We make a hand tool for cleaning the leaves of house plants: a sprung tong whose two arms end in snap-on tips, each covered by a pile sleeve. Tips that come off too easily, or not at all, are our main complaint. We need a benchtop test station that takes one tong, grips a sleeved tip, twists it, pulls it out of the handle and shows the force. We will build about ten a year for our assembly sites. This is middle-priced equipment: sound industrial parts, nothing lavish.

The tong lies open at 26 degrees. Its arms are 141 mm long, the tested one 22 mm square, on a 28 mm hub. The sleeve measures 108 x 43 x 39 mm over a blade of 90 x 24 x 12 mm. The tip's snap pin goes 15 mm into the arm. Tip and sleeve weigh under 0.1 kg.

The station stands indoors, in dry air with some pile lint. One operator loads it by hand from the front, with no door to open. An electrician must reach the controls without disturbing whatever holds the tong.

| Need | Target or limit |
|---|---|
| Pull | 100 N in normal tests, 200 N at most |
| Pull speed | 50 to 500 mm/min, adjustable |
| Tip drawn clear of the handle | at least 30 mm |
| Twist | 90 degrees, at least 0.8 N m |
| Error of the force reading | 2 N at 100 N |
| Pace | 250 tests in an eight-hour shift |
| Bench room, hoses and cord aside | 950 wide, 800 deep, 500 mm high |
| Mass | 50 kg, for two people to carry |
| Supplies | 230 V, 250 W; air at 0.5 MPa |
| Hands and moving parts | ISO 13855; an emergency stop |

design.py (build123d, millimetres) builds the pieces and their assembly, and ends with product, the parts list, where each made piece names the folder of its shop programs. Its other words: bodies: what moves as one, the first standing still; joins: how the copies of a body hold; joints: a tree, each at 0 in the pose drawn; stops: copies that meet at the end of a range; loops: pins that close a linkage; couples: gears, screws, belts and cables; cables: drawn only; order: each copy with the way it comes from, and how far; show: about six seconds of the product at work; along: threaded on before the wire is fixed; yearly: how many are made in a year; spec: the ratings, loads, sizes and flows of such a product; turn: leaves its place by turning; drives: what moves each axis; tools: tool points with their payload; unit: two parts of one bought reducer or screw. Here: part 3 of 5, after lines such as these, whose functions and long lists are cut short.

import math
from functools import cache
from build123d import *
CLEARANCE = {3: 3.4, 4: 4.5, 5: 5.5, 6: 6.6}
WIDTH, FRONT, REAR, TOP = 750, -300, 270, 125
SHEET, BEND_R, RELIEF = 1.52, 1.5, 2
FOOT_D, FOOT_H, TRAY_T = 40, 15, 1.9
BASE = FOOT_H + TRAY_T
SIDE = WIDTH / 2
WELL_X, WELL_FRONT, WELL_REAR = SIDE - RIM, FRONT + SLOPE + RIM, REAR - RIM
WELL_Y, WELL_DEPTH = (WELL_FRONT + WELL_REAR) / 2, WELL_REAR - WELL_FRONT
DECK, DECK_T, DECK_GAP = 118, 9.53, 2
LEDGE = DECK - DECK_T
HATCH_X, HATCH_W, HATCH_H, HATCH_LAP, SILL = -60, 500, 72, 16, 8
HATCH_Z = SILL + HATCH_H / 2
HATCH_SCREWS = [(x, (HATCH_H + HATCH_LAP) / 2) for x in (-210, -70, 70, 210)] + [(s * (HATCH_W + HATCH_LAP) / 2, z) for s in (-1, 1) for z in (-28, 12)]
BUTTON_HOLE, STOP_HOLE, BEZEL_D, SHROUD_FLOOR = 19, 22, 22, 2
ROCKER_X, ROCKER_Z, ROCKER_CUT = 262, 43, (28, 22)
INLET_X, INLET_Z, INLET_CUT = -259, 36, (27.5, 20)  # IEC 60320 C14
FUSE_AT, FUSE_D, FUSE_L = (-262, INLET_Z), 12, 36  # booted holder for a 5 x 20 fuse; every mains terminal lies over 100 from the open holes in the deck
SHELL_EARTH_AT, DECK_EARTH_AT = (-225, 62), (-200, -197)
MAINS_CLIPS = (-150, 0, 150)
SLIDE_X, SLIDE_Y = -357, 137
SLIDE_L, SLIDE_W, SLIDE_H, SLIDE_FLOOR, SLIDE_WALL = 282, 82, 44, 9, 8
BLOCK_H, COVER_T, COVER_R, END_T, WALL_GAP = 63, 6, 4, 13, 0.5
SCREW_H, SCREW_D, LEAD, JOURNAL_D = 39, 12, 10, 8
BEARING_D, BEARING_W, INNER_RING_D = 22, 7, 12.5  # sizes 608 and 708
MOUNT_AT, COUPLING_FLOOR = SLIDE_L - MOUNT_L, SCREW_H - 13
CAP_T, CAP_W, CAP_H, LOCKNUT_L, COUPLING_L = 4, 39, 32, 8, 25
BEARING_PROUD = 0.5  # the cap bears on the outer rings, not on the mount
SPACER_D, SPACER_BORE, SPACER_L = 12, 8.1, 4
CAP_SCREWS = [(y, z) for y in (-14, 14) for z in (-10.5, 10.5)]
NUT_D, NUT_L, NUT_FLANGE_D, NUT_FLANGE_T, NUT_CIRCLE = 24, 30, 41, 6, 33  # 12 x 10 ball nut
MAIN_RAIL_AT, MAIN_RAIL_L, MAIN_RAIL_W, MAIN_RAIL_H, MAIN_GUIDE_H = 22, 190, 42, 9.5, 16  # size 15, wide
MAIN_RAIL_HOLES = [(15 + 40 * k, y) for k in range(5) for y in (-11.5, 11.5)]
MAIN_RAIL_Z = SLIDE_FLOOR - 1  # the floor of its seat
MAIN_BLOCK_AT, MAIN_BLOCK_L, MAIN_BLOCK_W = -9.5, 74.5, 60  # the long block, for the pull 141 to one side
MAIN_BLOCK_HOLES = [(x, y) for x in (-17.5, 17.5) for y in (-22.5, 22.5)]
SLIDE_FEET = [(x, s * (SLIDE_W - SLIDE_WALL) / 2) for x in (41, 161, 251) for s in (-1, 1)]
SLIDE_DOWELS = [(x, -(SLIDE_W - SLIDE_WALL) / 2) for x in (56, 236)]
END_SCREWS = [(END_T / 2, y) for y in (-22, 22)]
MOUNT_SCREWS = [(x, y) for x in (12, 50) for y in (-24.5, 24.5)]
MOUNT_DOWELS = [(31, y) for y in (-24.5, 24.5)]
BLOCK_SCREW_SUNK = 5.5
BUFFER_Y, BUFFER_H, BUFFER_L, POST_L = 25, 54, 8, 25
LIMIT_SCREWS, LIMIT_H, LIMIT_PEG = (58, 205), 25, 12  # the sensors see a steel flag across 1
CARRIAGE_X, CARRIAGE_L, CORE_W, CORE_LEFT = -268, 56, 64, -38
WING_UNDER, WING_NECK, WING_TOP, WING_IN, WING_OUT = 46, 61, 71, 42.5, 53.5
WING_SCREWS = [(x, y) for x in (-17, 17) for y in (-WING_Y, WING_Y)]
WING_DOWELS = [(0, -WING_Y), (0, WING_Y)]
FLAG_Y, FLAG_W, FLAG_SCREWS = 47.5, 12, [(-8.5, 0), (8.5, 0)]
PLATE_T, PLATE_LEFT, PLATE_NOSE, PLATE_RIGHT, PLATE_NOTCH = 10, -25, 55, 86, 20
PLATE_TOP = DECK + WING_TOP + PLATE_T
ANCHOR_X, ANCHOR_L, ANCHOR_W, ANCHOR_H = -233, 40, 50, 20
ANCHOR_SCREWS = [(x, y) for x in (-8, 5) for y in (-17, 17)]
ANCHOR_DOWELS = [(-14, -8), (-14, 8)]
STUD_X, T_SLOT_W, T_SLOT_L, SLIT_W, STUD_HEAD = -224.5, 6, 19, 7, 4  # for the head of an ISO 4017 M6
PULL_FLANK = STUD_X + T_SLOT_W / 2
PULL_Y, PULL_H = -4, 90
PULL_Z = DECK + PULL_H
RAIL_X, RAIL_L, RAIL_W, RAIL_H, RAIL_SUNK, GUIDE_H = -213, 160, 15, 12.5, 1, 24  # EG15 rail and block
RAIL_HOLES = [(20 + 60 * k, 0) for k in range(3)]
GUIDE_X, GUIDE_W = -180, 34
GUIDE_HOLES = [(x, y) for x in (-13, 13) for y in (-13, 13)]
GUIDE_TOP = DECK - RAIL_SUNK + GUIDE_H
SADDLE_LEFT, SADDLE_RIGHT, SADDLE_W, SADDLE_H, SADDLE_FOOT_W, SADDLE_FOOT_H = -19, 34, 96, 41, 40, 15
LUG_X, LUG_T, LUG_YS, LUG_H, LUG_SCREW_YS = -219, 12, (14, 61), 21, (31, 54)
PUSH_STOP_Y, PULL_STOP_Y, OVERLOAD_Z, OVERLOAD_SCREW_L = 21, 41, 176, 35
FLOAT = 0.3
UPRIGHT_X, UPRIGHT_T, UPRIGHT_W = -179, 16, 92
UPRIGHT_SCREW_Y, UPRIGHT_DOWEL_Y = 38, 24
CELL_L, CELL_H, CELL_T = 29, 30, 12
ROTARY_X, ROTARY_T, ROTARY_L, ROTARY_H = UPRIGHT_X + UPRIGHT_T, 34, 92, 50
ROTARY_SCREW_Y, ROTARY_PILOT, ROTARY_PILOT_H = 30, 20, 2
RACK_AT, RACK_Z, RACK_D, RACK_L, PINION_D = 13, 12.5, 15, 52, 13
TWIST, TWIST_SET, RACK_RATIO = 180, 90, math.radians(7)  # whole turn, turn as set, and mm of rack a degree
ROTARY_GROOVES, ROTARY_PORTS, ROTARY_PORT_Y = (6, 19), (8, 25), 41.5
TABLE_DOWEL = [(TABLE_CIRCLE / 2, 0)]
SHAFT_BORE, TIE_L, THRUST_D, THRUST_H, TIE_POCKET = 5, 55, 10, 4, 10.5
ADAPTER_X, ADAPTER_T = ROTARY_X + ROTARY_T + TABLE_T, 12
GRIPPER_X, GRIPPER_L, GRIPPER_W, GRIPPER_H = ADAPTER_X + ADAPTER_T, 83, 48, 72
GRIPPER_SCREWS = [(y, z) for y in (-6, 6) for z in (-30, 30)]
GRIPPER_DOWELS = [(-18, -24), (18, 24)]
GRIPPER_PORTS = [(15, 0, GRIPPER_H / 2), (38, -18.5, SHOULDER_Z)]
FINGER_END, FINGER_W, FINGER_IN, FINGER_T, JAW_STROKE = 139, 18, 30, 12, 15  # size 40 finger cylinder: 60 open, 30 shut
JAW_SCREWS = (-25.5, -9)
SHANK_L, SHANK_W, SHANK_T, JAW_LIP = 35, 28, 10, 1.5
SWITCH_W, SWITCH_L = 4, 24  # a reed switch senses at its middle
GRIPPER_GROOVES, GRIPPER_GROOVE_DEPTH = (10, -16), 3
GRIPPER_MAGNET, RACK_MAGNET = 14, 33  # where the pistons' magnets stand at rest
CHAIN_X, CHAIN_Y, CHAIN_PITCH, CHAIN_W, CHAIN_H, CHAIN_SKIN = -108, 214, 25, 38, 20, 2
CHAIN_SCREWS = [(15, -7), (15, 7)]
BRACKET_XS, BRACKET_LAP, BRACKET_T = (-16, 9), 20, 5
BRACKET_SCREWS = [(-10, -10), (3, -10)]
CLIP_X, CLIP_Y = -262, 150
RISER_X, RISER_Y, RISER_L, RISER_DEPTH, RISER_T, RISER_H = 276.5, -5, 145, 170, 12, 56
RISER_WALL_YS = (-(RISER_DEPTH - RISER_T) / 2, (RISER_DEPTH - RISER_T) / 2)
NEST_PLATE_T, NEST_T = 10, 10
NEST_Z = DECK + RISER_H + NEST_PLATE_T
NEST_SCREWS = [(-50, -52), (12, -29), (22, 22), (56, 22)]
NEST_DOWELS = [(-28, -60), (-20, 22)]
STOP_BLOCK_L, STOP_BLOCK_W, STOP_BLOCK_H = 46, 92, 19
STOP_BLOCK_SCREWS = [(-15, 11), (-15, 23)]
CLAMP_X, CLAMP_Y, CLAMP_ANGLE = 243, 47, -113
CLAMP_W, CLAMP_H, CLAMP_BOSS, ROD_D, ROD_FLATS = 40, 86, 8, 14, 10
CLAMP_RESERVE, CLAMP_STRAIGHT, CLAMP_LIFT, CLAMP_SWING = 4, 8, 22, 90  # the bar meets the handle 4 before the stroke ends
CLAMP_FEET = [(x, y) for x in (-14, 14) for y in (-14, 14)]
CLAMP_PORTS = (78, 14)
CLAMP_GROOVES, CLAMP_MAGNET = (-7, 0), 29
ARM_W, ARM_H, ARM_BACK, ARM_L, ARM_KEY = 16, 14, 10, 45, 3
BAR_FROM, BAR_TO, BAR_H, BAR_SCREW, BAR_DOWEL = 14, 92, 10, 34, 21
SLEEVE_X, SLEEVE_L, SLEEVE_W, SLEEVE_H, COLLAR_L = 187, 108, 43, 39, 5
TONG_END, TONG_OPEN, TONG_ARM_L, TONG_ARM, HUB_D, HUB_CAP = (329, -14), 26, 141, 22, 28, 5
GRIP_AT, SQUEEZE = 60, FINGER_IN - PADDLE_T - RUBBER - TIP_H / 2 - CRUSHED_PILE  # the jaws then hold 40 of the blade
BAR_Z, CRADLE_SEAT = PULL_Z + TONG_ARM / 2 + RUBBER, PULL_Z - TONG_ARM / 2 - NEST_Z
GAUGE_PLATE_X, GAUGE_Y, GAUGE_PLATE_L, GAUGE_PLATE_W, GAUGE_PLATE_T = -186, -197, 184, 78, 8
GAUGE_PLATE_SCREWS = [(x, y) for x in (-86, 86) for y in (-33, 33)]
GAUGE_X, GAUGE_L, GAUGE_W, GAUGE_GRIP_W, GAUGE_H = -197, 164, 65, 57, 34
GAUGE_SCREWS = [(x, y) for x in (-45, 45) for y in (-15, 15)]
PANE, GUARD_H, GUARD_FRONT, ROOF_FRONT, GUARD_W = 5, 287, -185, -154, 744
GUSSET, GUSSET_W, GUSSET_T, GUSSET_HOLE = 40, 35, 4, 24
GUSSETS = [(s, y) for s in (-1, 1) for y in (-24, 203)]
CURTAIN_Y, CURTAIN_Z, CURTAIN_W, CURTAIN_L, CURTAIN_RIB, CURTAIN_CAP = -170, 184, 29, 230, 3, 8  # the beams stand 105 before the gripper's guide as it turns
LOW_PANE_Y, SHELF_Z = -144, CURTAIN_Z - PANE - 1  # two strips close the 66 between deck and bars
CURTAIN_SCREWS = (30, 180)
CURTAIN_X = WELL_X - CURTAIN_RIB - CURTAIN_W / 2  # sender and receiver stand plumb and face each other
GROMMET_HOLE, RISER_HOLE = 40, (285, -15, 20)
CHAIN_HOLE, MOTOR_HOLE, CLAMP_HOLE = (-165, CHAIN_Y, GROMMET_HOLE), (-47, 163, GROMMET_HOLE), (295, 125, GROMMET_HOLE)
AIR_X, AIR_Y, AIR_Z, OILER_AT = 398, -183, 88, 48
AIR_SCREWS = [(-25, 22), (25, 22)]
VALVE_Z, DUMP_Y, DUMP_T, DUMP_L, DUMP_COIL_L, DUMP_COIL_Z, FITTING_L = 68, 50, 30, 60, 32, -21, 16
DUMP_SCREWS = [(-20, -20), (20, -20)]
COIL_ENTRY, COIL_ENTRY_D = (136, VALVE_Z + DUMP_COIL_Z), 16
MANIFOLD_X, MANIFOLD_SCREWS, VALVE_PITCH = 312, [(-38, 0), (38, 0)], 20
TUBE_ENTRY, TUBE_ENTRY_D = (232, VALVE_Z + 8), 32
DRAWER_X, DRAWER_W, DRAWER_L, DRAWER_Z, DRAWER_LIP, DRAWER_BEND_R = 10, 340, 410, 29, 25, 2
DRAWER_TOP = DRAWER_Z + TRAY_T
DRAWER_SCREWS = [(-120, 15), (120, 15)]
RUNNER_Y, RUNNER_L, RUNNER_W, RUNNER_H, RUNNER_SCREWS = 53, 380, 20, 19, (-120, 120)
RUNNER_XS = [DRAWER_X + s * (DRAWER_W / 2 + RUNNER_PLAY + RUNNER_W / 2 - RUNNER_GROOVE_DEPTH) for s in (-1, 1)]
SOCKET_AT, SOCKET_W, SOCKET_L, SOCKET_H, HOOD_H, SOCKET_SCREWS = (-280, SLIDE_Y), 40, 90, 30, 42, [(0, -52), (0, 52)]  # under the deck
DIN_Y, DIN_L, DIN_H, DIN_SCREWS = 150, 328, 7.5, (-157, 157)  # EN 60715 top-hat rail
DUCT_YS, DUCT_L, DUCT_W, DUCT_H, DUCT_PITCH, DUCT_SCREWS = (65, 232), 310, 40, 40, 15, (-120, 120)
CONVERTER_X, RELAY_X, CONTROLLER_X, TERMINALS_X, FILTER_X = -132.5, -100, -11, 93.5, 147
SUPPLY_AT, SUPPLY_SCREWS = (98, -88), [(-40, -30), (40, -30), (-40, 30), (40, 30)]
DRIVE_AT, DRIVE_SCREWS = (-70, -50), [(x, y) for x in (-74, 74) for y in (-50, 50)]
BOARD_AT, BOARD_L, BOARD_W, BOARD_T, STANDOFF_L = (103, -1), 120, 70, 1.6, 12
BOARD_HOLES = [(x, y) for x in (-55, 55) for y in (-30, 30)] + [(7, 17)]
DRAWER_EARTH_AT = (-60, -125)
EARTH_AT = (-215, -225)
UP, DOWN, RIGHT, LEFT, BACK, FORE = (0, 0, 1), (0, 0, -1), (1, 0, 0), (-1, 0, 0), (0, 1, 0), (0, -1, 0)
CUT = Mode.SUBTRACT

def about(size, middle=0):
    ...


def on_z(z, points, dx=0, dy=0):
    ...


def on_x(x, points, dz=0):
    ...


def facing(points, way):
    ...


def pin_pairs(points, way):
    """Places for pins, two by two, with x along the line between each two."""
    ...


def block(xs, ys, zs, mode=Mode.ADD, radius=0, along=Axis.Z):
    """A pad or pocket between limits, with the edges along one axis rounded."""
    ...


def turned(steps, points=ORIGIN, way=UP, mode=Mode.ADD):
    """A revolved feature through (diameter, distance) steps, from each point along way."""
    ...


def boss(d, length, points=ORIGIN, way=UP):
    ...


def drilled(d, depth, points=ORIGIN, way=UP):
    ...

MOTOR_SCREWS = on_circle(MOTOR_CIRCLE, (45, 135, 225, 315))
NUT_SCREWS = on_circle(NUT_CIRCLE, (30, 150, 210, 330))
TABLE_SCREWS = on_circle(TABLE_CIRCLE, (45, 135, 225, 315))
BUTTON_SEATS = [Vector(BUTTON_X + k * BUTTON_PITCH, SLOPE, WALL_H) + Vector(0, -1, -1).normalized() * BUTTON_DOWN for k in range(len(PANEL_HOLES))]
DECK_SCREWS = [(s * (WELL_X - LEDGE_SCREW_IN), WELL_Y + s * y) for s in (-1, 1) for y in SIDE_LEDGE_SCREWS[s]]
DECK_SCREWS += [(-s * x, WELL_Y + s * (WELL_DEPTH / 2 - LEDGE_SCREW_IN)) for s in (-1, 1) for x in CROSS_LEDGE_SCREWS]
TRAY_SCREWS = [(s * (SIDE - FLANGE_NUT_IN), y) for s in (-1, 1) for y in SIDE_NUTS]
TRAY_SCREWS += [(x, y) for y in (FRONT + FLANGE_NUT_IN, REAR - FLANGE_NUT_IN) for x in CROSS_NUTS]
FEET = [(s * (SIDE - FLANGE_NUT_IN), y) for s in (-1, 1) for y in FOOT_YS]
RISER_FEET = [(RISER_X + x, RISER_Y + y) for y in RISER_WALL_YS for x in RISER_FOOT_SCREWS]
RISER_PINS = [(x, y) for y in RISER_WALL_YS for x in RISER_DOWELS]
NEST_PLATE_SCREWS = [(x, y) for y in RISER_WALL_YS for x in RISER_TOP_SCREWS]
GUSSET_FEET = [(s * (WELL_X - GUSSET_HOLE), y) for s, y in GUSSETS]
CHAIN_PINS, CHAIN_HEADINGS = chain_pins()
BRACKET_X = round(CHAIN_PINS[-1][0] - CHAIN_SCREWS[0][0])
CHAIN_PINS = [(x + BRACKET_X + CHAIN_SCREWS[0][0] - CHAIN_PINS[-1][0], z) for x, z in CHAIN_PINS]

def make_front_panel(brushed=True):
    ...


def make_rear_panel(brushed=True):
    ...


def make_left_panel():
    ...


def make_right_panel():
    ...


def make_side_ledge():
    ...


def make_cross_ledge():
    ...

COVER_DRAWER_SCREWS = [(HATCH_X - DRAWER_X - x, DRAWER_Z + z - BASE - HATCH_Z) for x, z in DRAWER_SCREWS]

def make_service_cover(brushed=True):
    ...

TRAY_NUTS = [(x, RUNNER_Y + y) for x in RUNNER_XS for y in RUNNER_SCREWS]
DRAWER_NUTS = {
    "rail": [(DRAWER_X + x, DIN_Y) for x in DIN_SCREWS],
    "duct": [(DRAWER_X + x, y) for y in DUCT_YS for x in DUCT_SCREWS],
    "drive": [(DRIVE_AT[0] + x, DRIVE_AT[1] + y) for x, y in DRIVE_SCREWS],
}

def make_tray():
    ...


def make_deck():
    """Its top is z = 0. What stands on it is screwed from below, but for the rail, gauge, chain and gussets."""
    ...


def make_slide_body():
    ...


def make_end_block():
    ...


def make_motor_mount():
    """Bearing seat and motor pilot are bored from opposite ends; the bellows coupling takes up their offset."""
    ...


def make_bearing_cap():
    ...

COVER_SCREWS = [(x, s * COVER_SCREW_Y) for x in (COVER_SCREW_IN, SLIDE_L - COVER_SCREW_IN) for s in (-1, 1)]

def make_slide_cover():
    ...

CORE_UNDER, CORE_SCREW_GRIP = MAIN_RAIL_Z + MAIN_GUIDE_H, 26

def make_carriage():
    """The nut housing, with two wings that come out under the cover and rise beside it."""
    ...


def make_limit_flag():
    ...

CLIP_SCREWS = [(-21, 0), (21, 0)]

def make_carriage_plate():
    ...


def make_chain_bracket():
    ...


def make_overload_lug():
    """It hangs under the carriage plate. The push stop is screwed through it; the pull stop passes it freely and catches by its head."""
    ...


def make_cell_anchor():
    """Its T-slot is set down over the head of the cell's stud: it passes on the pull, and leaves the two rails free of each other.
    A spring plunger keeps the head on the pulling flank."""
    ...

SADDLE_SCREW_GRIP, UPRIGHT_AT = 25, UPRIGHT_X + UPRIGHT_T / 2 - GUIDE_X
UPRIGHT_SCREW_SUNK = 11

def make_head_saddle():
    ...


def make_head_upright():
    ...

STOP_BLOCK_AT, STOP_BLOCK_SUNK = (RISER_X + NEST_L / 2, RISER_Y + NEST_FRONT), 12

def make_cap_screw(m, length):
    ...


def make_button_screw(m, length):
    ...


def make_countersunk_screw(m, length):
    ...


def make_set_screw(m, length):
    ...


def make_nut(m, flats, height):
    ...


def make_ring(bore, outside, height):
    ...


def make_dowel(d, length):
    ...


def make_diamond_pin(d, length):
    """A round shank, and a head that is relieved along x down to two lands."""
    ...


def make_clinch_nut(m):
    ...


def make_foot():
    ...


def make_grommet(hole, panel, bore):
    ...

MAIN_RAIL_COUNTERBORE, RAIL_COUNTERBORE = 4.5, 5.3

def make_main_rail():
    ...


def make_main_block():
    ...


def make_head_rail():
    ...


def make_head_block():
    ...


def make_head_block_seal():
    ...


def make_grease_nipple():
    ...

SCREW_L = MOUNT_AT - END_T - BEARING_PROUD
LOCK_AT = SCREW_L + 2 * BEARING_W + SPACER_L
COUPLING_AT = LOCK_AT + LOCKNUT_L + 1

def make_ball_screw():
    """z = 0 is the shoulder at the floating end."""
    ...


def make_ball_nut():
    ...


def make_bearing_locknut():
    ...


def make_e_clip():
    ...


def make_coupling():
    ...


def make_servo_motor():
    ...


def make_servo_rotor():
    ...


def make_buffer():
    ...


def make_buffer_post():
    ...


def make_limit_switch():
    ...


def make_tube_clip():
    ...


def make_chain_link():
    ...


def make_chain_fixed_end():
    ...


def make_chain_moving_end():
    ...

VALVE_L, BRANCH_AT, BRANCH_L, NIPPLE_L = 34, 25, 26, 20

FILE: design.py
# ---------------------------------------------------------------- bought: controls


def make_din_rail():
    with BuildPart() as rail:
        block(about(DIN_L), about(27), (0, DIN_H))
        block(about(DIN_L), about(35), (DIN_H - 1, DIN_H))
        block(about(DIN_L), about(25), (1, DIN_H), CUT)
        drilled(CLEARANCE[4], 1, [(x, 0, 0) for x in DIN_SCREWS])
    return rail.part


def rail_device(width, depth, height, shoulder, pitch):
    """A stepped case that clips over the top-hat rail, with a row of screw terminals on each shoulder."""
    with BuildPart() as case:
        block(about(width), about(depth), (4, shoulder))
        block(about(width), about(depth - 30), (shoulder, height), radius=2)
        block(about(width), about(35.1), (DIN_H - 1, DIN_H), CUT)
        block(about(width), about(33.6), (4, DIN_H), CUT)
        count = int(width // pitch)
        drilled(4, 3, [((k - (count - 1) / 2) * pitch, s * (depth / 2 - 7), shoulder) for k in range(count) for s in (-1, 1)], DOWN)
    return case.part


DEVICE_DEPTH, DEVICE_H, DEVICE_SHOULDER, TERMINAL_DEPTH = 90, 60, 46, 60  # DIN 43880 modular cases


def make_controller():
    return rail_device(130, DEVICE_DEPTH, DEVICE_H, DEVICE_SHOULDER, 7.5)


def make_safety_relay():
    return rail_device(45, DEVICE_DEPTH, DEVICE_H, DEVICE_SHOULDER, 7.5)


def make_gauge_converter():
    return rail_device(17.5, DEVICE_DEPTH, DEVICE_H, DEVICE_SHOULDER, 7.5)


def make_terminal_row():
    return rail_device(75, TERMINAL_DEPTH, 52, DEVICE_SHOULDER, 7.5)


def make_wire_duct():
    with BuildPart() as duct:
        block(about(DUCT_L), about(DUCT_W), (0, DUCT_H))
        block(about(DUCT_L), about(DUCT_W - 3), (1.5, DUCT_H), CUT)
        with BuildSketch(Plane.XY.offset(6)):
            with GridLocations(DUCT_PITCH, 1, DUCT_L // DUCT_PITCH, 1):
                Rectangle(9, DUCT_W)
        extrude(amount=DUCT_H, mode=CUT)
        drilled(CLEARANCE[4], 1.5, [(x, 0, 0) for x in DUCT_SCREWS])
    return duct.part


def make_duct_lid():
    with BuildPart() as lid:
        block(about(DUCT_L), about(DUCT_W + 3), (-4, 1.5))
        block(about(DUCT_L), about(DUCT_W), (-4, 0), CUT)
    return lid.part


def make_power_supply():
    with BuildPart() as supply:
        block(about(129), about(97), (0, 30))
        block((50, 65), about(97), (18, 30), CUT)
        drilled(6, 2, [(57, 9.5 * k, 18) for k in range(-3, 4)], DOWN)
        with BuildSketch(Plane.XY.offset(29)):
            with Locations((-8, 0)), GridLocations(8, 1, 13, 1):
                SlotOverall(76, 3, rotation=90)
        extrude(amount=1, mode=CUT)
        drilled(3, 6, on_z(0, SUPPLY_SCREWS))
    return supply.part


def make_servo_drive():
    with BuildPart() as drive:
        block(about(160), about(120), (0, 3))
        block(about(135), about(120), (3, 52), radius=2)
        with BuildSketch(Plane.XY.offset(40)):
            with Locations((0, -35)), GridLocations(8, 1, 15, 1):
                Rectangle(5, 50)
        extrude(amount=12, mode=CUT)
        block(about(120), (60, 68), (8, 50), radius=1)  # plugs: mains, safe torque off, pulses
        block((-75, -60), (-35, 35), (22, 40), radius=1)  # plugs: motor, encoder
        drilled(CLEARANCE[4], 3, on_z(0, DRIVE_SCREWS))
    return drive.part


def make_mains_filter():
    return rail_device(25, DEVICE_DEPTH, DEVICE_H, DEVICE_SHOULDER, 7.5)


def make_harness_socket():
    with BuildPart() as socket:
        block(about(SOCKET_W), about(SOCKET_L), (-SOCKET_H, 0), radius=3)
        block(about(16), about(SOCKET_L + 28), (-4, 0), radius=4)
        block(about(SOCKET_W - 10), about(SOCKET_L - 14), (-SOCKET_H, 10 - SOCKET_H), CUT, 2)
        block((0, SOCKET_W / 2 - 2.5), about(6, 20), (-SOCKET_H, 10 - SOCKET_H), CUT)  # keyway
        drilled(CLEARANCE[4], 4, on_z(0, SOCKET_SCREWS), DOWN)
    return socket.part


def make_harness_plug():
    with BuildPart() as plug:
        block(about(SOCKET_W), about(SOCKET_L), (-HOOD_H, 0), radius=3)
        block(about(SOCKET_W - 10.2), about(SOCKET_L - 14.2), (0, 9.5), radius=2)
        block((0, SOCKET_W / 2 - 2.7), about(5.6, 20), (0, 9.5))  # key
        block(about(SOCKET_W + 6), about(24), (-20, -2), radius=2)  # buttons of its latch
    return plug.part


def make_dump_valve():
    """x = 0 lies on the wall; its ports are on z = 0."""
    middle = DUMP_T / 2
    with BuildPart() as valve:
        block((0, DUMP_T), about(DUMP_L), (-34, 10), radius=2, along=Axis.X)
        boss(14, DUMP_L + 2 * FITTING_L, [(middle, -DUMP_L / 2 - FITTING_L, 0)], BACK)
        block(about(22, middle), (0, DUMP_L / 2 + DUMP_COIL_L), about(22, DUMP_COIL_Z), radius=2, along=Axis.Y)  # coil
        turned([(15, 0), (15, 6), (11, 22)], [(middle, 0, -34)], DOWN)  # silencer
        drilled(CLEARANCE[4], DUMP_T, on_x(0, DUMP_SCREWS), RIGHT)
    return valve.part


MANIFOLD_H, VALVE_H, PORT_H, PORT_Y = 22, 27, 12, 8


def make_manifold():
    with BuildPart() as manifold:
        block(about(66), about(58), (0, MANIFOLD_H))
        block(about(86), about(14), (0, 4))
        drilled(CLEARANCE[4], 4, on_z(0, MANIFOLD_SCREWS))
        boss(14, FITTING_L, [(0, -29, 11)], FORE)  # supply fitting
        block(about(20), (29, 49), (2, 20), radius=2)  # multipole plug for the coils and the pressure switch
        turned([(12, 0), (12, 6), (9, 22)], [(x, 29, 11) for x in (-20, 20)], BACK)  # silencers
        block((-32, -12), (-49, -29), (1, 21), radius=2)  # pressure switch
    return manifold.part


def make_solenoid_valve():
    with BuildPart() as valve:
        block(about(18), about(56), (0, VALVE_H), radius=1)
        boss(10, PORT_H, [(0, s * PORT_Y, VALVE_H) for s in (-1, 1)])
    return valve.part


def make_valve_coil():
    with BuildPart() as coil:
        block(about(17), (-58, -28), (2, VALVE_H), radius=2, along=Axis.Y)
    return coil.part


def make_earth_lug():
    with BuildPart() as lug:
        boss(9, 0.8)
        block(about(36), about(5), (0, 0.8))
        for s in (-1, 1):
            block((s * 10, s * 18), about(5), (0, 4.5))
        drilled(4.3, 0.8)
    return lug.part


# ---------------------------------------------------------------- where every copy stands


def within(frame, places):
    return [frame * place for place in places]


SLIDE = Pos(SLIDE_X, SLIDE_Y, DECK)
MOUNT = SLIDE * Pos(MOUNT_AT, 0, 0)
SCREW = SLIDE * Pos(END_T, 0, SCREW_H) * Rot(0, 90, 0)
MOTOR = SLIDE * Pos(SLIDE_L, 0, SCREW_H)
CARRIAGE = Pos(CARRIAGE_X, SLIDE_Y, DECK)
NUT = CARRIAGE * Pos(CORE_LEFT, 0, SCREW_H)
ANCHOR = Pos(ANCHOR_X, PULL_Y, PLATE_TOP)
LUG = Pos(LUG_X, PULL_Y, DECK + WING_TOP)
OVERLOAD = Pos(0, PULL_Y, OVERLOAD_Z)
BRACKET = Pos(BRACKET_X, SLIDE_Y + WING_OUT, PLATE_TOP)
RAIL = Pos(RAIL_X, PULL_Y, DECK - RAIL_SUNK)
GUIDE = Pos(GUIDE_X, PULL_Y, DECK - RAIL_SUNK)
SADDLE = Pos(GUIDE_X, PULL_Y, GUIDE_TOP)
UPRIGHT, ROTARY, ADAPTER, GRIPPER = (Pos(x, PULL_Y, PULL_Z) for x in (UPRIGHT_X, ROTARY_X, ADAPTER_X, GRIPPER_X))
FINGERS = [GRIPPER, GRIPPER * Rot(180, 0, 0)]
JAWS = [finger * Pos(FINGER_END, 0, FINGER_IN) * Rot(180, 0, 0) for finger in FINGERS]
RISER = Pos(RISER_X, RISER_Y, DECK)
NEST = Pos(RISER_X, RISER_Y, NEST_Z)
CYLINDER = Pos(CLAMP_X, CLAMP_Y, DECK)
BAR = Pos(CLAMP_X, CLAMP_Y, BAR_Z) * Rot(0, 0, CLAMP_ANGLE)
TONG = Pos(*TONG_END, PULL_Z)
TIPS = [Pos(SLEEVE_X, PULL_Y, PULL_Z), TONG * Rot(0, 0, TONG_OPEN) * Pos(-TONG_ARM_L, 0, 0)]
GAUGE_PLATE = Pos(GAUGE_PLATE_X, GAUGE_Y, DECK)
GAUGE = Pos(GAUGE_X, GAUGE_Y, DECK + GAUGE_PLATE_T)
CURTAINS = [Pos(-CURTAIN_X, CURTAIN_Y, CURTAIN_Z) * Rot(0, 0, 180), Pos(CURTAIN_X, CURTAIN_Y, CURTAIN_Z)]
CURTAIN_BOLTS = [bar * Pos(CURTAIN_W / 2 + CURTAIN_RIB + PANE, 0, z) * Rot(0, 90, 0) for bar in CURTAINS for z in CURTAIN_SCREWS]
GUSSET_AT = [Pos(s * WELL_X, y, DECK) * Rot(0, 0, 90 + 90 * s) for s, y in GUSSETS]
GUARD_BOLTS = [place * Pos(0, 0, GUSSET_HOLE) * Rot(0, -90, 0) for place in GUSSET_AT]
PANEL = within(Pos(0, FRONT, BASE), [Pos(point) * Rot(45, 0, 0) for point in BUTTON_SEATS])
BUTTONS, STOP = PANEL[:2] + PANEL[3:], PANEL[2]
HATCH = Plane((HATCH_X, REAR, BASE + HATCH_Z), x_dir=LEFT, z_dir=BACK).location
DRAWER = Pos(DRAWER_X, REAR, DRAWER_Z)
SOCKET = Pos(*SOCKET_AT, LEDGE)
AIR = Pos(AIR_X, AIR_Y, AIR_Z)
TRAY_EARTH, SHELL_EARTH = Pos(*EARTH_AT, BASE), Pos(SHEET - SIDE, *SHELL_EARTH_AT) * Rot(0, 90, 0)
DECK_EARTH = Pos(*DECK_EARTH_AT, LEDGE) * Rot(180, 0, 0)
DRAWER_EARTH = Pos(*DRAWER_EARTH_AT, DRAWER_TOP)
DUMP = Pos(SIDE, DUMP_Y, VALVE_Z)
MANIFOLD = Plane((MANIFOLD_X, REAR, VALVE_Z), x_dir=DOWN, z_dir=BACK).location
VALVES = [MANIFOLD * Pos(k * VALVE_PITCH, 0, MANIFOLD_H) for k in (-1, 0, 1)]
LINKS = [Pos(x, CHAIN_Y, z) * Rot(0, -a, 0) for (x, z), a in zip(CHAIN_PINS, [*CHAIN_HEADINGS, 180])]
FLOWS = [GRIPPER * Pos(port) * Rot(0, 0, 180) for port in GRIPPER_PORTS]
FLOWS += [ROTARY * Pos(x, ROTARY_PORT_Y, ROTARY_H / 2) * Rot(0, 0, 135) for x in ROTARY_PORTS]
FLOWS += [CYLINDER * Pos(CLAMP_W / 2, 10, z) * Rot(0, 90, 0) * Rot(0, 0, a) for z, a in zip(CLAMP_PORTS, (90, -90))]

# Round dowels and diamond pins, by turns
PINS = {
    "slide": within(SLIDE, pin_pairs(on_z(-8.5, SLIDE_DOWELS), UP)),
    "mount": within(MOUNT, pin_pairs(on_z(SLIDE_FLOOR - 6.5, MOUNT_DOWELS), UP)),
    "carriage": within(CARRIAGE, pin_pairs(on_z(WING_TOP - 7.5, WING_DOWELS), UP)),
    "anchor": within(ANCHOR, pin_pairs(on_z(-9, ANCHOR_DOWELS), UP)),
    "upright": within(SADDLE, pin_pairs([(UPRIGHT_AT, s * UPRIGHT_DOWEL_Y, SADDLE_H - 7.5) for s in (-1, 1)], UP)),
    "gripper": within(ADAPTER, pin_pairs(on_x(ADAPTER_T - 7.5, GRIPPER_DOWELS), RIGHT)),
    "riser": within(RISER, pin_pairs(on_z(-8.5, RISER_PINS), UP)),
    "nest plate": within(RISER, pin_pairs([(0, y, RISER_H - 10) for y in RISER_WALL_YS], UP)),
    "nest": within(NEST, pin_pairs(on_z(-10.5, NEST_DOWELS), UP)),
}

AT = {
    "Front panel": [Pos(0, FRONT, BASE)],
    "Rear panel": [Pos(0, REAR, BASE) * Rot(0, 0, 180)],
    "Left panel": [Pos(-SIDE, 0, BASE)],
    "Right panel": [Pos(SIDE, 0, BASE)],
    "Side ledge": [Pos(s * WELL_X, WELL_Y, LEDGE) * Rot(0, 0, 90 * s) for s in (-1, 1)],
    "Cross ledge": [Pos(0, WELL_FRONT, LEDGE), Pos(0, WELL_REAR, LEDGE) * Rot(0, 0, 180)],
    "Flange nut": facing(on_z(BASE + SHEET, TRAY_SCREWS), UP),
    "Foot nut": facing(on_z(BASE + SHEET, FEET), UP),
    "Cover nut": within(HATCH, facing(on_z(-SHEET, HATCH_SCREWS), DOWN)),
    "Air unit nut": within(AIR, facing(on_x(SIDE - SHEET - AIR_X, AIR_SCREWS), LEFT)),
    "Service cover": [HATCH],
    "Service cover screw": within(HATCH, facing(on_z(SHEET, HATCH_SCREWS + COVER_DRAWER_SCREWS), UP)),
    "Tray": [Pos(0, 0, FOOT_H)],
    "Tray screw": facing(on_z(FOOT_H, TRAY_SCREWS), DOWN),
    "Foot": facing(on_z(0, FEET), UP),
    "Foot screw": facing(on_z(8, FEET), DOWN),
    "Deck": [Pos(0, 0, DECK)],
    "Deck screw": facing(on_z(LEDGE - SHEET, DECK_SCREWS), DOWN),
    "Deck grommet": [Pos(x, y, DECK) for x, y, _ in (CHAIN_HOLE, MOTOR_HOLE, CLAMP_HOLE)],
    "Riser grommet": [Pos(*RISER_HOLE[:2], DECK)],
    "Slide body": [SLIDE],
    "Slide screw": within(SLIDE, facing(on_z(-DECK_T, SLIDE_FEET), DOWN)),
    "Slide dowel": PINS["slide"][::2],
    "Slide diamond pin": PINS["slide"][1::2],
    "Main rail": [SLIDE * Pos(MAIN_RAIL_AT, 0, MAIN_RAIL_Z)],
    "Main rail screw": within(SLIDE, facing(on_z(MAIN_RAIL_Z + MAIN_RAIL_H - MAIN_RAIL_COUNTERBORE, MAIN_RAIL_HOLES, MAIN_RAIL_AT), UP)),
    "End block": [SLIDE],
    "Motor mount": [MOUNT],
    "Block screw": within(SLIDE, facing(on_z(BLOCK_SCREW_SUNK, END_SCREWS) + on_z(BLOCK_SCREW_SUNK, MOUNT_SCREWS, MOUNT_AT), DOWN)),
    "Mount dowel": PINS["mount"][::2],
    "Mount diamond pin": PINS["mount"][1::2],
    "Bearing cap": [MOUNT * Pos(-BEARING_PROUD, 0, SCREW_H)],
    "Bearing cap screw": within(MOUNT, facing(on_x(-BEARING_PROUD - CAP_T, CAP_SCREWS, SCREW_H), LEFT)),
    "Fixed bearing outer": [SCREW * Pos(0, 0, SCREW_L + k * BEARING_W) for k in range(2)],
    "Fixed bearing inner": [SCREW * Pos(0, 0, SCREW_L + k * BEARING_W) for k in range(2)],
    "Floating bearing outer": [SCREW * Pos(0, 0, -BEARING_W)],
    "Floating bearing inner": [SCREW * Pos(0, 0, -BEARING_W)],
    "Bearing clip": [SCREW * Pos(0, 0, -BEARING_W - 0.7)],
    "Ball screw": [SCREW],
    "Bearing spacer": [SCREW * Pos(0, 0, LOCK_AT - SPACER_L)],
    "Bearing locknut": [SCREW * Pos(0, 0, LOCK_AT)],
    "Coupling": [SCREW * Pos(0, 0, COUPLING_AT) * Rot(0, 0, 90)],
    "Servo motor": [MOTOR],
    "Servo rotor": [MOTOR],
    "Motor screw": within(MOTOR, facing(on_x(5, MOTOR_SCREWS), RIGHT)),
    "Buffer post": within(SLIDE, facing([(END_T, s * BUFFER_Y, BUFFER_H) for s in (-1, 1)], RIGHT)),
    "Buffer": within(SLIDE, [place for x, way in ((END_T + POST_L, RIGHT), (MOUNT_AT, LEFT)) for place in facing([(x, s * BUFFER_Y, BUFFER_H) for s in (-1, 1)], way)]),
    "Limit switch": [SLIDE * Pos(x, SLIDE_W / 2, LIMIT_H) for x in LIMIT_SCREWS],
    "Limit switch screw": within(SLIDE, facing([(x, SLIDE_W / 2 + 8, LIMIT_H) for x in LIMIT_SCREWS], BACK)),
    "Slide cover": [SLIDE * Pos(0, 0, BLOCK_H)],
    "Slide cover screw": within(SLIDE, facing(on_z(BLOCK_H + COVER_T, COVER_SCREWS), UP)),
    "Main block": [CARRIAGE * Pos(MAIN_BLOCK_AT, 0, MAIN_RAIL_Z)],
    "Carriage": [CARRIAGE],
    "Carriage screw": within(CARRIAGE, facing(on_z(CORE_UNDER + CORE_SCREW_GRIP, MAIN_BLOCK_HOLES, MAIN_BLOCK_AT), UP)),
    "Limit flag": [CARRIAGE * Pos(0, FLAG_Y, WING_UNDER - SHEET)],
    "Flag screw": within(CARRIAGE, facing(on_z(WING_UNDER - SHEET, FLAG_SCREWS, 0, FLAG_Y), DOWN)),
    "Ball nut": [NUT],
    "Ball nut screw": within(NUT, facing(on_x(-NUT_FLANGE_T, NUT_SCREWS), LEFT)),
    "Carriage plate": [CARRIAGE * Pos(0, 0, WING_TOP)],
    "Carriage plate screw": within(CARRIAGE, facing(on_z(WING_TOP + PLATE_T - 5.5, WING_SCREWS), UP)),
    "Carriage dowel": PINS["carriage"][::2],
    "Carriage diamond pin": PINS["carriage"][1::2],
    "Cell anchor": [ANCHOR],
    "Anchor screw": within(ANCHOR, facing(on_z(ANCHOR_H - 4.5, ANCHOR_SCREWS), UP)),
    "Anchor dowel": PINS["anchor"][::2],
    "Anchor diamond pin": PINS["anchor"][1::2],
    "Chain bracket": [BRACKET],
    "Chain bracket screw": within(BRACKET, facing(on_z(BRACKET_T, BRACKET_SCREWS), UP)),
    "Tube clip": [Pos(CLIP_X, CLIP_Y, PLATE_TOP)],
    "Tube clip screw": facing(on_z(PLATE_TOP + 2, CLIP_SCREWS, CLIP_X, CLIP_Y), UP),
    "Chain fixed end": [LINKS[0] * Pos(-CHAIN_PITCH, 0, 0)],
    "Chain link": LINKS[:-1],
    "Chain moving end": LINKS[-1:],
    "Chain screw": facing([(px - x, CHAIN_Y + y, pz - CHAIN_H / 2 + CHAIN_SKIN) for px, pz in (CHAIN_PINS[0], CHAIN_PINS[-1]) for x, y in CHAIN_SCREWS], UP),
    "Head rail": [RAIL],
    "Head rail screw": within(RAIL, facing(on_z(RAIL_H - RAIL_COUNTERBORE, RAIL_HOLES), UP)),
    "Head block": [GUIDE],
    "Head block seal": [GUIDE],
    "Grease nipple": within(GUIDE, facing([(-28.5, 0, GUIDE_H - 5.5)], LEFT)),
    "Head saddle": [SADDLE],
    "Saddle screw": within(SADDLE, facing(on_z(SADDLE_SCREW_GRIP, GUIDE_HOLES), UP)),
    "Overload lug": [LUG],
    "Lug screw": within(LUG, facing([(0, y, 5.5 - LUG_H) for y in LUG_SCREW_YS], DOWN)),
    "Push stop screw": within(OVERLOAD, facing([(GUIDE_X + SADDLE_LEFT - FLOAT - OVERLOAD_SCREW_L, PUSH_STOP_Y, 0)], LEFT)),
    "Pull stop screw": within(OVERLOAD, facing([(LUG_X - LUG_T / 2 - FLOAT, PULL_STOP_Y, 0)], LEFT)),
    "Overload locknut": within(OVERLOAD, facing([(LUG_X - LUG_T / 2, PUSH_STOP_Y, 0), (GUIDE_X + SADDLE_LEFT, PULL_STOP_Y, 0)], LEFT)),
    "Head upright": [UPRIGHT],
    "Upright screw": within(SADDLE, facing([(UPRIGHT_AT, s * UPRIGHT_SCREW_Y, SADDLE_FOOT_H + UPRIGHT_SCREW_SUNK) for s in (-1, 1)], DOWN)),
    "Upright dowel": PINS["upright"][::2],
    "Upright diamond pin": PINS["upright"][1::2],
    "Load cell": [UPRIGHT],
    "Load cell screw": within(UPRIGHT, facing([(UPRIGHT_T - TIE_POCKET, 0, 0)], RIGHT)),
    "Cell stud": [Plane((PULL_FLANK, PULL_Y, PULL_Z), x_dir=BACK, z_dir=LEFT).location],
    "Stud plunger": facing([(PULL_FLANK - STUD_HEAD, PULL_Y, PULL_Z)], LEFT),
    "Cell locknut": within(UPRIGHT, facing([(-CELL_L, 0, 0)], LEFT)),
    "Rotary body": [ROTARY],
    "Rotary table": [ROTARY],
    "Rack piston": [ROTARY * Rot(a, 0, 0) * Pos(RACK_AT, -TWIST / 2 * RACK_RATIO, RACK_Z) for a in (0, 180)],
    "Rotary screw": within(UPRIGHT, facing([(6.5, s * ROTARY_SCREW_Y, 0) for s in (-1, 1)], LEFT)),
    "Gripper adapter": [ADAPTER],
    "Table screw": within(ADAPTER, facing(on_x(ADAPTER_T - 5.5, TABLE_SCREWS), RIGHT)),
    "Table dowel": within(ADAPTER, facing(on_x(6, TABLE_DOWEL), LEFT)),
    "Thrust bearing seat ring": within(ROTARY, facing([(-ROTARY_PILOT_H, 0, 0)], LEFT)),
    "Thrust bearing shaft ring": within(ROTARY, facing([(-ROTARY_PILOT_H - THRUST_H, 0, 0)], RIGHT)),
    "Tie screw": within(ROTARY, facing([(-ROTARY_PILOT_H - THRUST_H, 0, 0)], LEFT)),
    "Tie lock screw": within(ROTARY, facing([(TIE_L - ROTARY_PILOT_H - THRUST_H + 4, 0, 0)], RIGHT)),
    "Gripper dowel": PINS["gripper"][::2],
    "Gripper diamond pin": PINS["gripper"][1::2],
    "Gripper screw": within(ADAPTER, facing(on_x(5.5, GRIPPER_SCREWS), LEFT)),
    "Gripper body": [GRIPPER],
    "Gripper guide": [GRIPPER * Pos(GRIPPER_L, 0, 0)],
    "Gripper piston": [GRIPPER],
    "Gripper finger": FINGERS,
    "Jaw": JAWS,
    "Jaw facing": JAWS,
    "Jaw screw": [jaw * Pos(x, 0, SHANK_T - 6.5) for jaw in JAWS for x in JAW_SCREWS],
    "Flow control": FLOWS,
    "Flow needle": FLOWS,
    # Each lies over its piston's magnet: jaws open, gripped; head level, twisted; clamp down, lifted
    "Reed switch": [GRIPPER * Pos(GRIPPER_MAGNET + run + SWITCH_L / 2, GRIPPER_W / 2 - GRIPPER_GROOVE_DEPTH, z) * Rot(-90, 0, 180) for z, run in zip(GRIPPER_GROOVES, (0, SQUEEZE))]
    + [ROTARY * Pos(x, RACK_MAGNET - run + SWITCH_L / 2, SWITCH_W - ROTARY_H / 2) * Rot(180, 0, 90) for x, run in zip(ROTARY_GROOVES, (0, TWIST_SET * RACK_RATIO))]
    + [CYLINDER * Pos(CLAMP_W / 2 - SWITCH_W, y, CLAMP_MAGNET + run) * Rot(0, 90, turn) * Pos(-SWITCH_L / 2, 0, 0) for y, run, turn in zip(CLAMP_GROOVES, (0, CLAMP_LIFT), (0, 180))],
    "Riser wall": [RISER * Pos(0, y, 0) for y in RISER_WALL_YS],
    "Riser screw": facing(on_z(LEDGE, RISER_FEET), DOWN),
    "Riser dowel": PINS["riser"][::2],
    "Riser diamond pin": PINS["riser"][1::2],
    "Nest plate": [RISER * Pos(0, 0, RISER_H)],
    "Nest plate screw": within(NEST, facing(on_z(-5.5, NEST_PLATE_SCREWS), UP)),
    "Nest plate dowel": PINS["nest plate"][::2],
    "Nest plate diamond pin": PINS["nest plate"][1::2],
    "Nest": [NEST],
    "Nest screw": within(NEST, facing(on_z(NEST_T - 4.5, NEST_SCREWS), UP)),
    "Nest dowel": PINS["nest"][::2],
    "Nest diamond pin": PINS["nest"][1::2],
    "Nest block": [Pos(*STOP_BLOCK_AT, NEST_Z + NEST_T)],
    "Nest block screw": facing(on_z(NEST_Z + NEST_T + STOP_BLOCK_H - STOP_BLOCK_SUNK, STOP_BLOCK_SCREWS, *STOP_BLOCK_AT), UP),
    "Clamp cylinder": [CYLINDER],
    "Clamp piston": [CYLINDER],
    "Clamp rod": [CYLINDER * Rot(0, 0, CLAMP_ANGLE)],
    "Cylinder screw": within(CYLINDER, facing(on_z(-DECK_T, CLAMP_FEET), DOWN)),
    "Clamp arm": [BAR * Pos(0, 0, BAR_H)],
    "Clamp arm screw": [BAR * Pos(0, 0, BAR_H + ARM_H - 6.5)],
    "Clamp bar": [BAR],
    "Clamp bar screw": within(BAR, facing([(BAR_SCREW, 0, 6.5)], DOWN)),
    "Clamp bar dowel": [BAR * Pos(BAR_DOWEL, 0, 1.5)],
    "Bar facing": [BAR * Pos(BAR_TO, 0, 0) * Rot(180, 0, 0)],
    "Tong": [TONG],
    "Tong button": [TONG * Rot(0, 0, TONG_OPEN) * Rot(0, 90, 0)],
    "Tong tip": TIPS,
    "Sleeve": [tip * Pos((SLEEVE_W - SLEEVE_L) / 2, 0, 0) for tip in TIPS],
    "Gauge plate": [GAUGE_PLATE],
    "Gauge plate screw": within(GAUGE_PLATE, facing(on_z(GAUGE_PLATE_T - 4.5, GAUGE_PLATE_SCREWS), UP)),
    "Gauge screw": within(GAUGE, facing(on_z(4.5 - GAUGE_PLATE_T, GAUGE_SCREWS), DOWN)),
    "Gauge case": [GAUGE],
    "Gauge front": [GAUGE],
    "Gauge keypad": [GAUGE],
    "Gauge display": [GAUGE],
    "Gauge lens": [GAUGE],
    "Cell plug": [GAUGE * Pos(GAUGE_L / 2, 0, GAUGE_H / 2)],
    "Data plug": [GAUGE * Pos(-GAUGE_L / 2, -11, GAUGE_H / 2)],
    "Left pane": [Pos(-WELL_X - PANE / 2, 0, TOP)],
    "Right pane": [Pos(WELL_X + PANE / 2, 0, TOP)],
    "Rear pane": [Pos(0, WELL_REAR, TOP)],
    "Roof pane": [Pos(0, 0, TOP + GUARD_H)],
    "Low pane": [Pos(0, LOW_PANE_Y, DECK)],
    "Shelf pane": [Pos(0, 0, SHELF_Z)],
    "Gusset": GUSSET_AT,
    "Gusset screw": facing(on_z(DECK + GUSSET_T, GUSSET_FEET), UP),
    "Guard washer": [bolt * Pos(0, 0, PANE) for bolt in GUARD_BOLTS],
    "Guard screw": [bolt * Pos(0, 0, PANE + 1) for bolt in GUARD_BOLTS],
    "Guard nut": [bolt * Pos(0, 0, -GUSSET_T) * Rot(180, 0, 0) for bolt in GUARD_BOLTS],
    "Curtain bar": CURTAINS,
    "Curtain window": CURTAINS,
    "Curtain cap": [bar * end for bar in CURTAINS for end in (Rot(180, 0, 0), Pos(0, 0, CURTAIN_L))],
    "Curtain plug": [bar * Rot(180, 0, 0) * Pos(0, 0, CURTAIN_CAP + 2) for bar in CURTAINS],
    "Curtain washer": CURTAIN_BOLTS,
    "Curtain screw": [bolt * Pos(0, 0, 0.8) for bolt in CURTAIN_BOLTS],
    "Push button": BUTTONS,
    "Button ring": [button * Pos(0, 0, 0.5) for button in BUTTONS[:2]],
    "Start light ring": [BUTTONS[2] * Pos(0, 0, 0.5)],
    "Button nut": [button * Pos(0, 0, -SHEET - 3) for button in BUTTONS],
    "Stop shroud": [STOP * Rot(0, 0, 10)],
    "Stop button": [STOP * Pos(0, 0, SHROUD_FLOOR)],
    "Stop button nut": [STOP * Pos(0, 0, -SHEET - 3)],
    "Rocker switch": [Pos(ROCKER_X, FRONT, ROCKER_Z)],
    "Rocker": [Pos(ROCKER_X, FRONT, ROCKER_Z)],
    "Mains inlet": [Pos(INLET_X, FRONT, INLET_Z)],
    "Mains plug": [Pos(INLET_X, FRONT, INLET_Z)],
    "Mains clip": [Pos(x, FRONT + SHEET, ROCKER_Z) for x in MAINS_CLIPS],
    "Fuse holder": facing(on_x(-SIDE, [FUSE_AT]), LEFT),
    "Fuse holder nut": facing(on_x(SHEET - SIDE, [FUSE_AT]), RIGHT),
    "Fuse boot": facing(on_x(-SIDE, [FUSE_AT]), LEFT),
    "Air unit": [AIR],
    "Air dial": [AIR],
    "Air bowl": [AIR * Pos(0, y, -16) for y in (0, OILER_AT)],
    "Air ring": [AIR * Pos(0, 0, 20)],
    "Oiler dome": [AIR * Pos(0, OILER_AT, 12)],
    "Oiler knob": [AIR * Pos(0, OILER_AT, 30)],
    "Air bracket": [AIR],
    "Air unit screw": within(AIR, facing(on_x(SIDE + 2 - AIR_X, AIR_SCREWS), RIGHT)),
    "Slide valve": [AIR * Pos(0, -20, 0)],
    "Air nipple": within(AIR, facing([(0, -20 - VALVE_L, 0)], FORE) + facing([(0, OILER_AT + 20, 0)], BACK)),
    "Air elbow": [AIR * Pos(0, -20 - VALVE_L - NIPPLE_L, 0)],
    "Wall grommet": facing(on_x(SIDE, [COIL_ENTRY]), RIGHT),
    "Tube grommet": facing([(TUBE_ENTRY[0], REAR, TUBE_ENTRY[1])], BACK),
    "Dump valve": [DUMP],
    "Dump valve screw": within(DUMP, facing(on_x(DUMP_T, DUMP_SCREWS), RIGHT)),
    "Valve nut": within(DUMP, facing(on_x(-SHEET, DUMP_SCREWS), LEFT)) + within(MANIFOLD, facing(on_z(-SHEET, MANIFOLD_SCREWS), DOWN)),
    "Manifold": [MANIFOLD],
    "Manifold screw": within(MANIFOLD, facing(on_z(4, MANIFOLD_SCREWS), UP)),
    "Solenoid valve": VALVES,
    "Valve coil": [valve * Rot(0, 0, turn) for valve in VALVES for turn in (0, 180)],
    "Tray nut": facing(on_z(FOOT_H, TRAY_NUTS), DOWN),
    "Drawer runner": [Pos(x, RUNNER_Y, BASE) * Rot(0, 0, 90) for x in RUNNER_XS],
    "Runner screw": facing(on_z(BASE + RUNNER_H - 4.5, TRAY_NUTS), UP),
    "Drawer": [DRAWER],
    "Drawer nut": facing(on_z(DRAWER_Z, sum(DRAWER_NUTS.values(), [])), DOWN),
    "Drawer lip nut": within(DRAWER, facing([(x, -TRAY_T, z) for x, z in DRAWER_SCREWS], FORE)),
    "Harness socket": [SOCKET],
    "Harness plug": [SOCKET * Pos(0, 0, -SOCKET_H)],
    "Harness screw": within(SOCKET, facing(on_z(-4, SOCKET_SCREWS), DOWN)),
    "Short unit screw": [Pos(x, y, DRAWER_TOP + grip) for unit, grip in (("rail", 1), ("duct", 1.5)) for x, y in DRAWER_NUTS[unit]],
    "Unit screw": [Pos(x, y, DRAWER_TOP + 3) for x, y in DRAWER_NUTS["drive"]],
    "DIN rail": [Pos(DRAWER_X, DIN_Y, DRAWER_TOP)],
    "Gauge converter": [Pos(CONVERTER_X, DIN_Y, DRAWER_TOP)],
    "Safety relay": [Pos(RELAY_X, DIN_Y, DRAWER_TOP)],
    "Controller": [Pos(CONTROLLER_X, DIN_Y, DRAWER_TOP)],
    "Terminal row": [Pos(TERMINALS_X, DIN_Y, DRAWER_TOP)],
    "Mains filter": [Pos(FILTER_X, DIN_Y, DRAWER_TOP)],
    "Wire duct": [Pos(DRAWER_X, y, DRAWER_TOP) for y in DUCT_YS],
    "Duct lid": [Pos(DRAWER_X, y, DRAWER_TOP + DUCT_H) for y in DUCT_YS],
    "Power supply": [Pos(*SUPPLY_AT, DRAWER_TOP) * Rot(0, 0, 180)],
    "Supply screw": facing(on_z(DRAWER_Z, SUPPLY_SCREWS, *SUPPLY_AT), DOWN),
    "Servo drive": [Pos(*DRIVE_AT, DRAWER_TOP)],
    "Board standoff": facing(on_z(DRAWER_Z, BOARD_HOLES, *BOARD_AT), UP),
    "Interface board": [Pos(*BOARD_AT, DRAWER_Z + STANDOFF_L)],
    "Board screw": facing(on_z(DRAWER_Z + STANDOFF_L + BOARD_T, BOARD_HOLES, *BOARD_AT), UP),
    "Earth stud": [TRAY_EARTH * Pos(0, 0, -TRAY_T), SHELL_EARTH * Pos(0, 0, -SHEET), DRAWER_EARTH * Pos(0, 0, -TRAY_T)],
    "Earth washer": [TRAY_EARTH, SHELL_EARTH, DECK_EARTH, DRAWER_EARTH],
    "Earth lug": [point * Pos(0, 0, 0.5) for point in (TRAY_EARTH, SHELL_EARTH, DECK_EARTH, DRAWER_EARTH)],
    "Earth nut": [point * Pos(0, 0, 1.3) for point in (TRAY_EARTH, SHELL_EARTH, DRAWER_EARTH)],
    "Earth screw": [DECK_EARTH * Pos(0, 0, 1.3)],
}


def placed(name, piece):
    return [place * piece for place in AT[name]]


if __name__ == "__main__":
    assembly = Compound(children=[
        *placed("Front panel", make_front_panel()),  # Front panel
        *placed("Rear panel", make_rear_panel()),  # Rear panel
        *placed("Left panel", make_left_panel()),  # Left panel
        *placed("Right panel", make_right_panel()),  # Right panel
        *placed("Side ledge", make_side_ledge()),  # Side ledge
        *placed("Cross ledge", make_cross_ledge()),  # Cross ledge
        *placed("Flange nut", make_clinch_nut(4)),  # Flange nut
        *placed("Foot nut", make_clinch_nut(6)),  # Foot nut
        *placed("Cover nut", make_clinch_nut(4)),  # Cover nut
        *placed("Air unit nut", make_clinch_nut(4)),  # Air unit nut
        *placed("Service cover", make_service_cover()),  # Service cover
        *placed("Service cover screw", make_button_screw(4, 8)),  # Service cover screw
        *placed("Tray", make_tray()),  # Tray
        *placed("Tray screw", make_button_screw(4, 8)),  # Tray screw
        *placed("Foot", make_foot()),  # Foot
        *placed("Foot screw", make_cap_screw(6, 16)),  # Foot screw
        *placed("Deck", make_deck()),  # Deck
        *placed("Deck screw", make_cap_screw(6, 10)),  # Deck screw
        *placed("Deck grommet", make_grommet(GROMMET_HOLE, DECK_T, GROMMET_HOLE - 4)),  # Deck grommet
        *placed("Riser grommet", make_grommet(RISER_HOLE[2], DECK_T, RISER_HOLE[2] - 4)),  # Riser grommet
        *placed("Slide body", make_slide_body()),  # Slide body
        *placed("Slide screw", make_cap_screw(5, 20)),  # Slide screw
        *placed("Slide dowel", make_dowel(4, 16)),  # Slide dowel
        *placed("Slide diamond pin", make_diamond_pin(4, 16)),  # Slide diamond pin
        *placed("Main rail", make_main_rail()),  # Main rail
        *placed("Main rail screw", make_cap_screw(4, 12)),  # Main rail screw
        *placed("End block", make_end_block()),  # End block
        *placed("Motor mount", make_motor_mount()),  # Motor mount
        *placed("Block screw", make_cap_screw(4, 12)),  # Block screw
        *placed("Mount dowel", make_dowel(5, 14)),  # Mount dowel
        *placed("Mount diamond pin", make_diamond_pin(5, 14)),  # Mount diamond pin
        *placed("Bearing cap", make_bearing_cap()),  # Bearing cap
        *placed("Bearing cap screw", make_countersunk_screw(3, 10)),  # Bearing cap screw
        *placed("Fixed bearing outer", make_ring(INNER_RING_D + 0.5, BEARING_D, BEARING_W)),  # Fixed bearing outer
        *placed("Fixed bearing inner", make_ring(JOURNAL_D, INNER_RING_D, BEARING_W)),  # Fixed bearing inner
        *placed("Floating bearing outer", make_ring(INNER_RING_D + 0.5, BEARING_D, BEARING_W)),  # Floating bearing outer
        *placed("Floating bearing inner", make_ring(JOURNAL_D, INNER_RING_D, BEARING_W)),  # Floating bearing inner

        *placed("Bearing clip", make_e_clip()),  # Bearing clip
        *placed("Ball screw", make_ball_screw()),  # Ball screw
        *placed("Bearing spacer", make_ring(SPACER_BORE, SPACER_D, SPACER_L)),  # Bearing spacer
        *placed("Bearing locknut", make_bearing_locknut()),  # Bearing locknut
        *placed("Coupling", make_coupling()),  # Coupling
        *placed("Servo motor", make_servo_motor()),  # Servo motor
        *placed("Servo rotor", make_servo_rotor()),  # Servo rotor
        *placed("Motor screw", make_cap_screw(4, 12)),  # Motor screw
        *placed("Buffer post", make_buffer_post()),  # Buffer post
        *placed("Buffer", make_buffer()),  # Buffer
        *placed("Limit switch", make_limit_switch()),  # Limit switch
        *placed("Limit switch screw", make_cap_screw(3, 14)),  # Limit switch screw
        *placed("Slide cover", make_slide_cover()),  # Slide cover
        *placed("Slide cover screw", make_countersunk_screw(3, 12)),  # Slide cover screw
        *placed("Main block", make_main_block()),  # Main block
        *placed("Carriage", make_carriage()),  # Carriage
        *placed("Carriage screw", make_cap_screw(4, 30)),  # Carriage screw
        *placed("Limit flag", make_limit_flag()),  # Limit flag
        *placed("Flag screw", make_button_screw(3, 8)),  # Flag screw
        *placed("Ball nut", make_ball_nut()),  # Ball nut
        *placed("Ball nut screw", make_cap_screw(4, 12)),  # Ball nut screw
        *placed("Carriage plate", make_carriage_plate()),  # Carriage plate
        *placed("Carriage plate screw", make_cap_screw(5, 12)),  # Carriage plate screw
        *placed("Carriage dowel", make_dowel(4, 16)),  # Carriage dowel
        *placed("Carriage diamond pin", make_diamond_pin(4, 16)),  # Carriage diamond pin
        *placed("Cell anchor", make_cell_anchor()),  # Cell anchor
        *placed("Anchor screw", make_cap_screw(4, 25)),  # Anchor screw
        *placed("Anchor dowel", make_dowel(4, 16)),  # Anchor dowel
        *placed("Anchor diamond pin", make_diamond_pin(4, 16)),  # Anchor diamond pin
        *placed("Chain bracket", make_chain_bracket()),  # Chain bracket
        *placed("Chain bracket screw", make_cap_screw(4, 12)),  # Chain bracket screw
        *placed("Tube clip", make_tube_clip()),  # Tube clip
        *placed("Tube clip screw", make_button_screw(3, 8)),  # Tube clip screw
        *placed("Chain fixed end", make_chain_fixed_end()),  # Chain fixed end
        *placed("Chain link", make_chain_link()),  # Chain link
        *placed("Chain moving end", make_chain_moving_end()),  # Chain moving end
        *placed("Chain screw", make_button_screw(3, 8)),  # Chain screw
        *placed("Head rail", make_head_rail()),  # Head rail
        *placed("Head rail screw", make_cap_screw(4, 14)),  # Head rail screw
        *placed("Head block", make_head_block()),  # Head block
        *placed("Head block seal", make_head_block_seal()),  # Head block seal
        *placed("Grease nipple", make_grease_nipple()),  # Grease nipple
        *placed("Head saddle", make_head_saddle()),  # Head saddle
        *placed("Saddle screw", make_cap_screw(4, 30)),  # Saddle screw
        *placed("Overload lug", make_overload_lug()),  # Overload lug
        *placed("Lug screw", make_cap_screw(5, 25)),  # Lug screw
        *placed("Push stop screw", make_set_screw(5, OVERLOAD_SCREW_L)),  # Push stop screw
        *placed("Pull stop screw", make_cap_screw(5, 35)),  # Pull stop screw
        *placed("Overload locknut", make_nut(5, 8, 2.5)),  # Overload locknut
        *placed("Head upright", make_head_upright()),  # Head upright
        *placed("Upright screw", make_cap_screw(5, 25)),  # Upright screw
        *placed("Upright dowel", make_dowel(4, 16)),  # Upright dowel
        *placed("Upright diamond pin", make_diamond_pin(4, 16)),  # Upright diamond pin
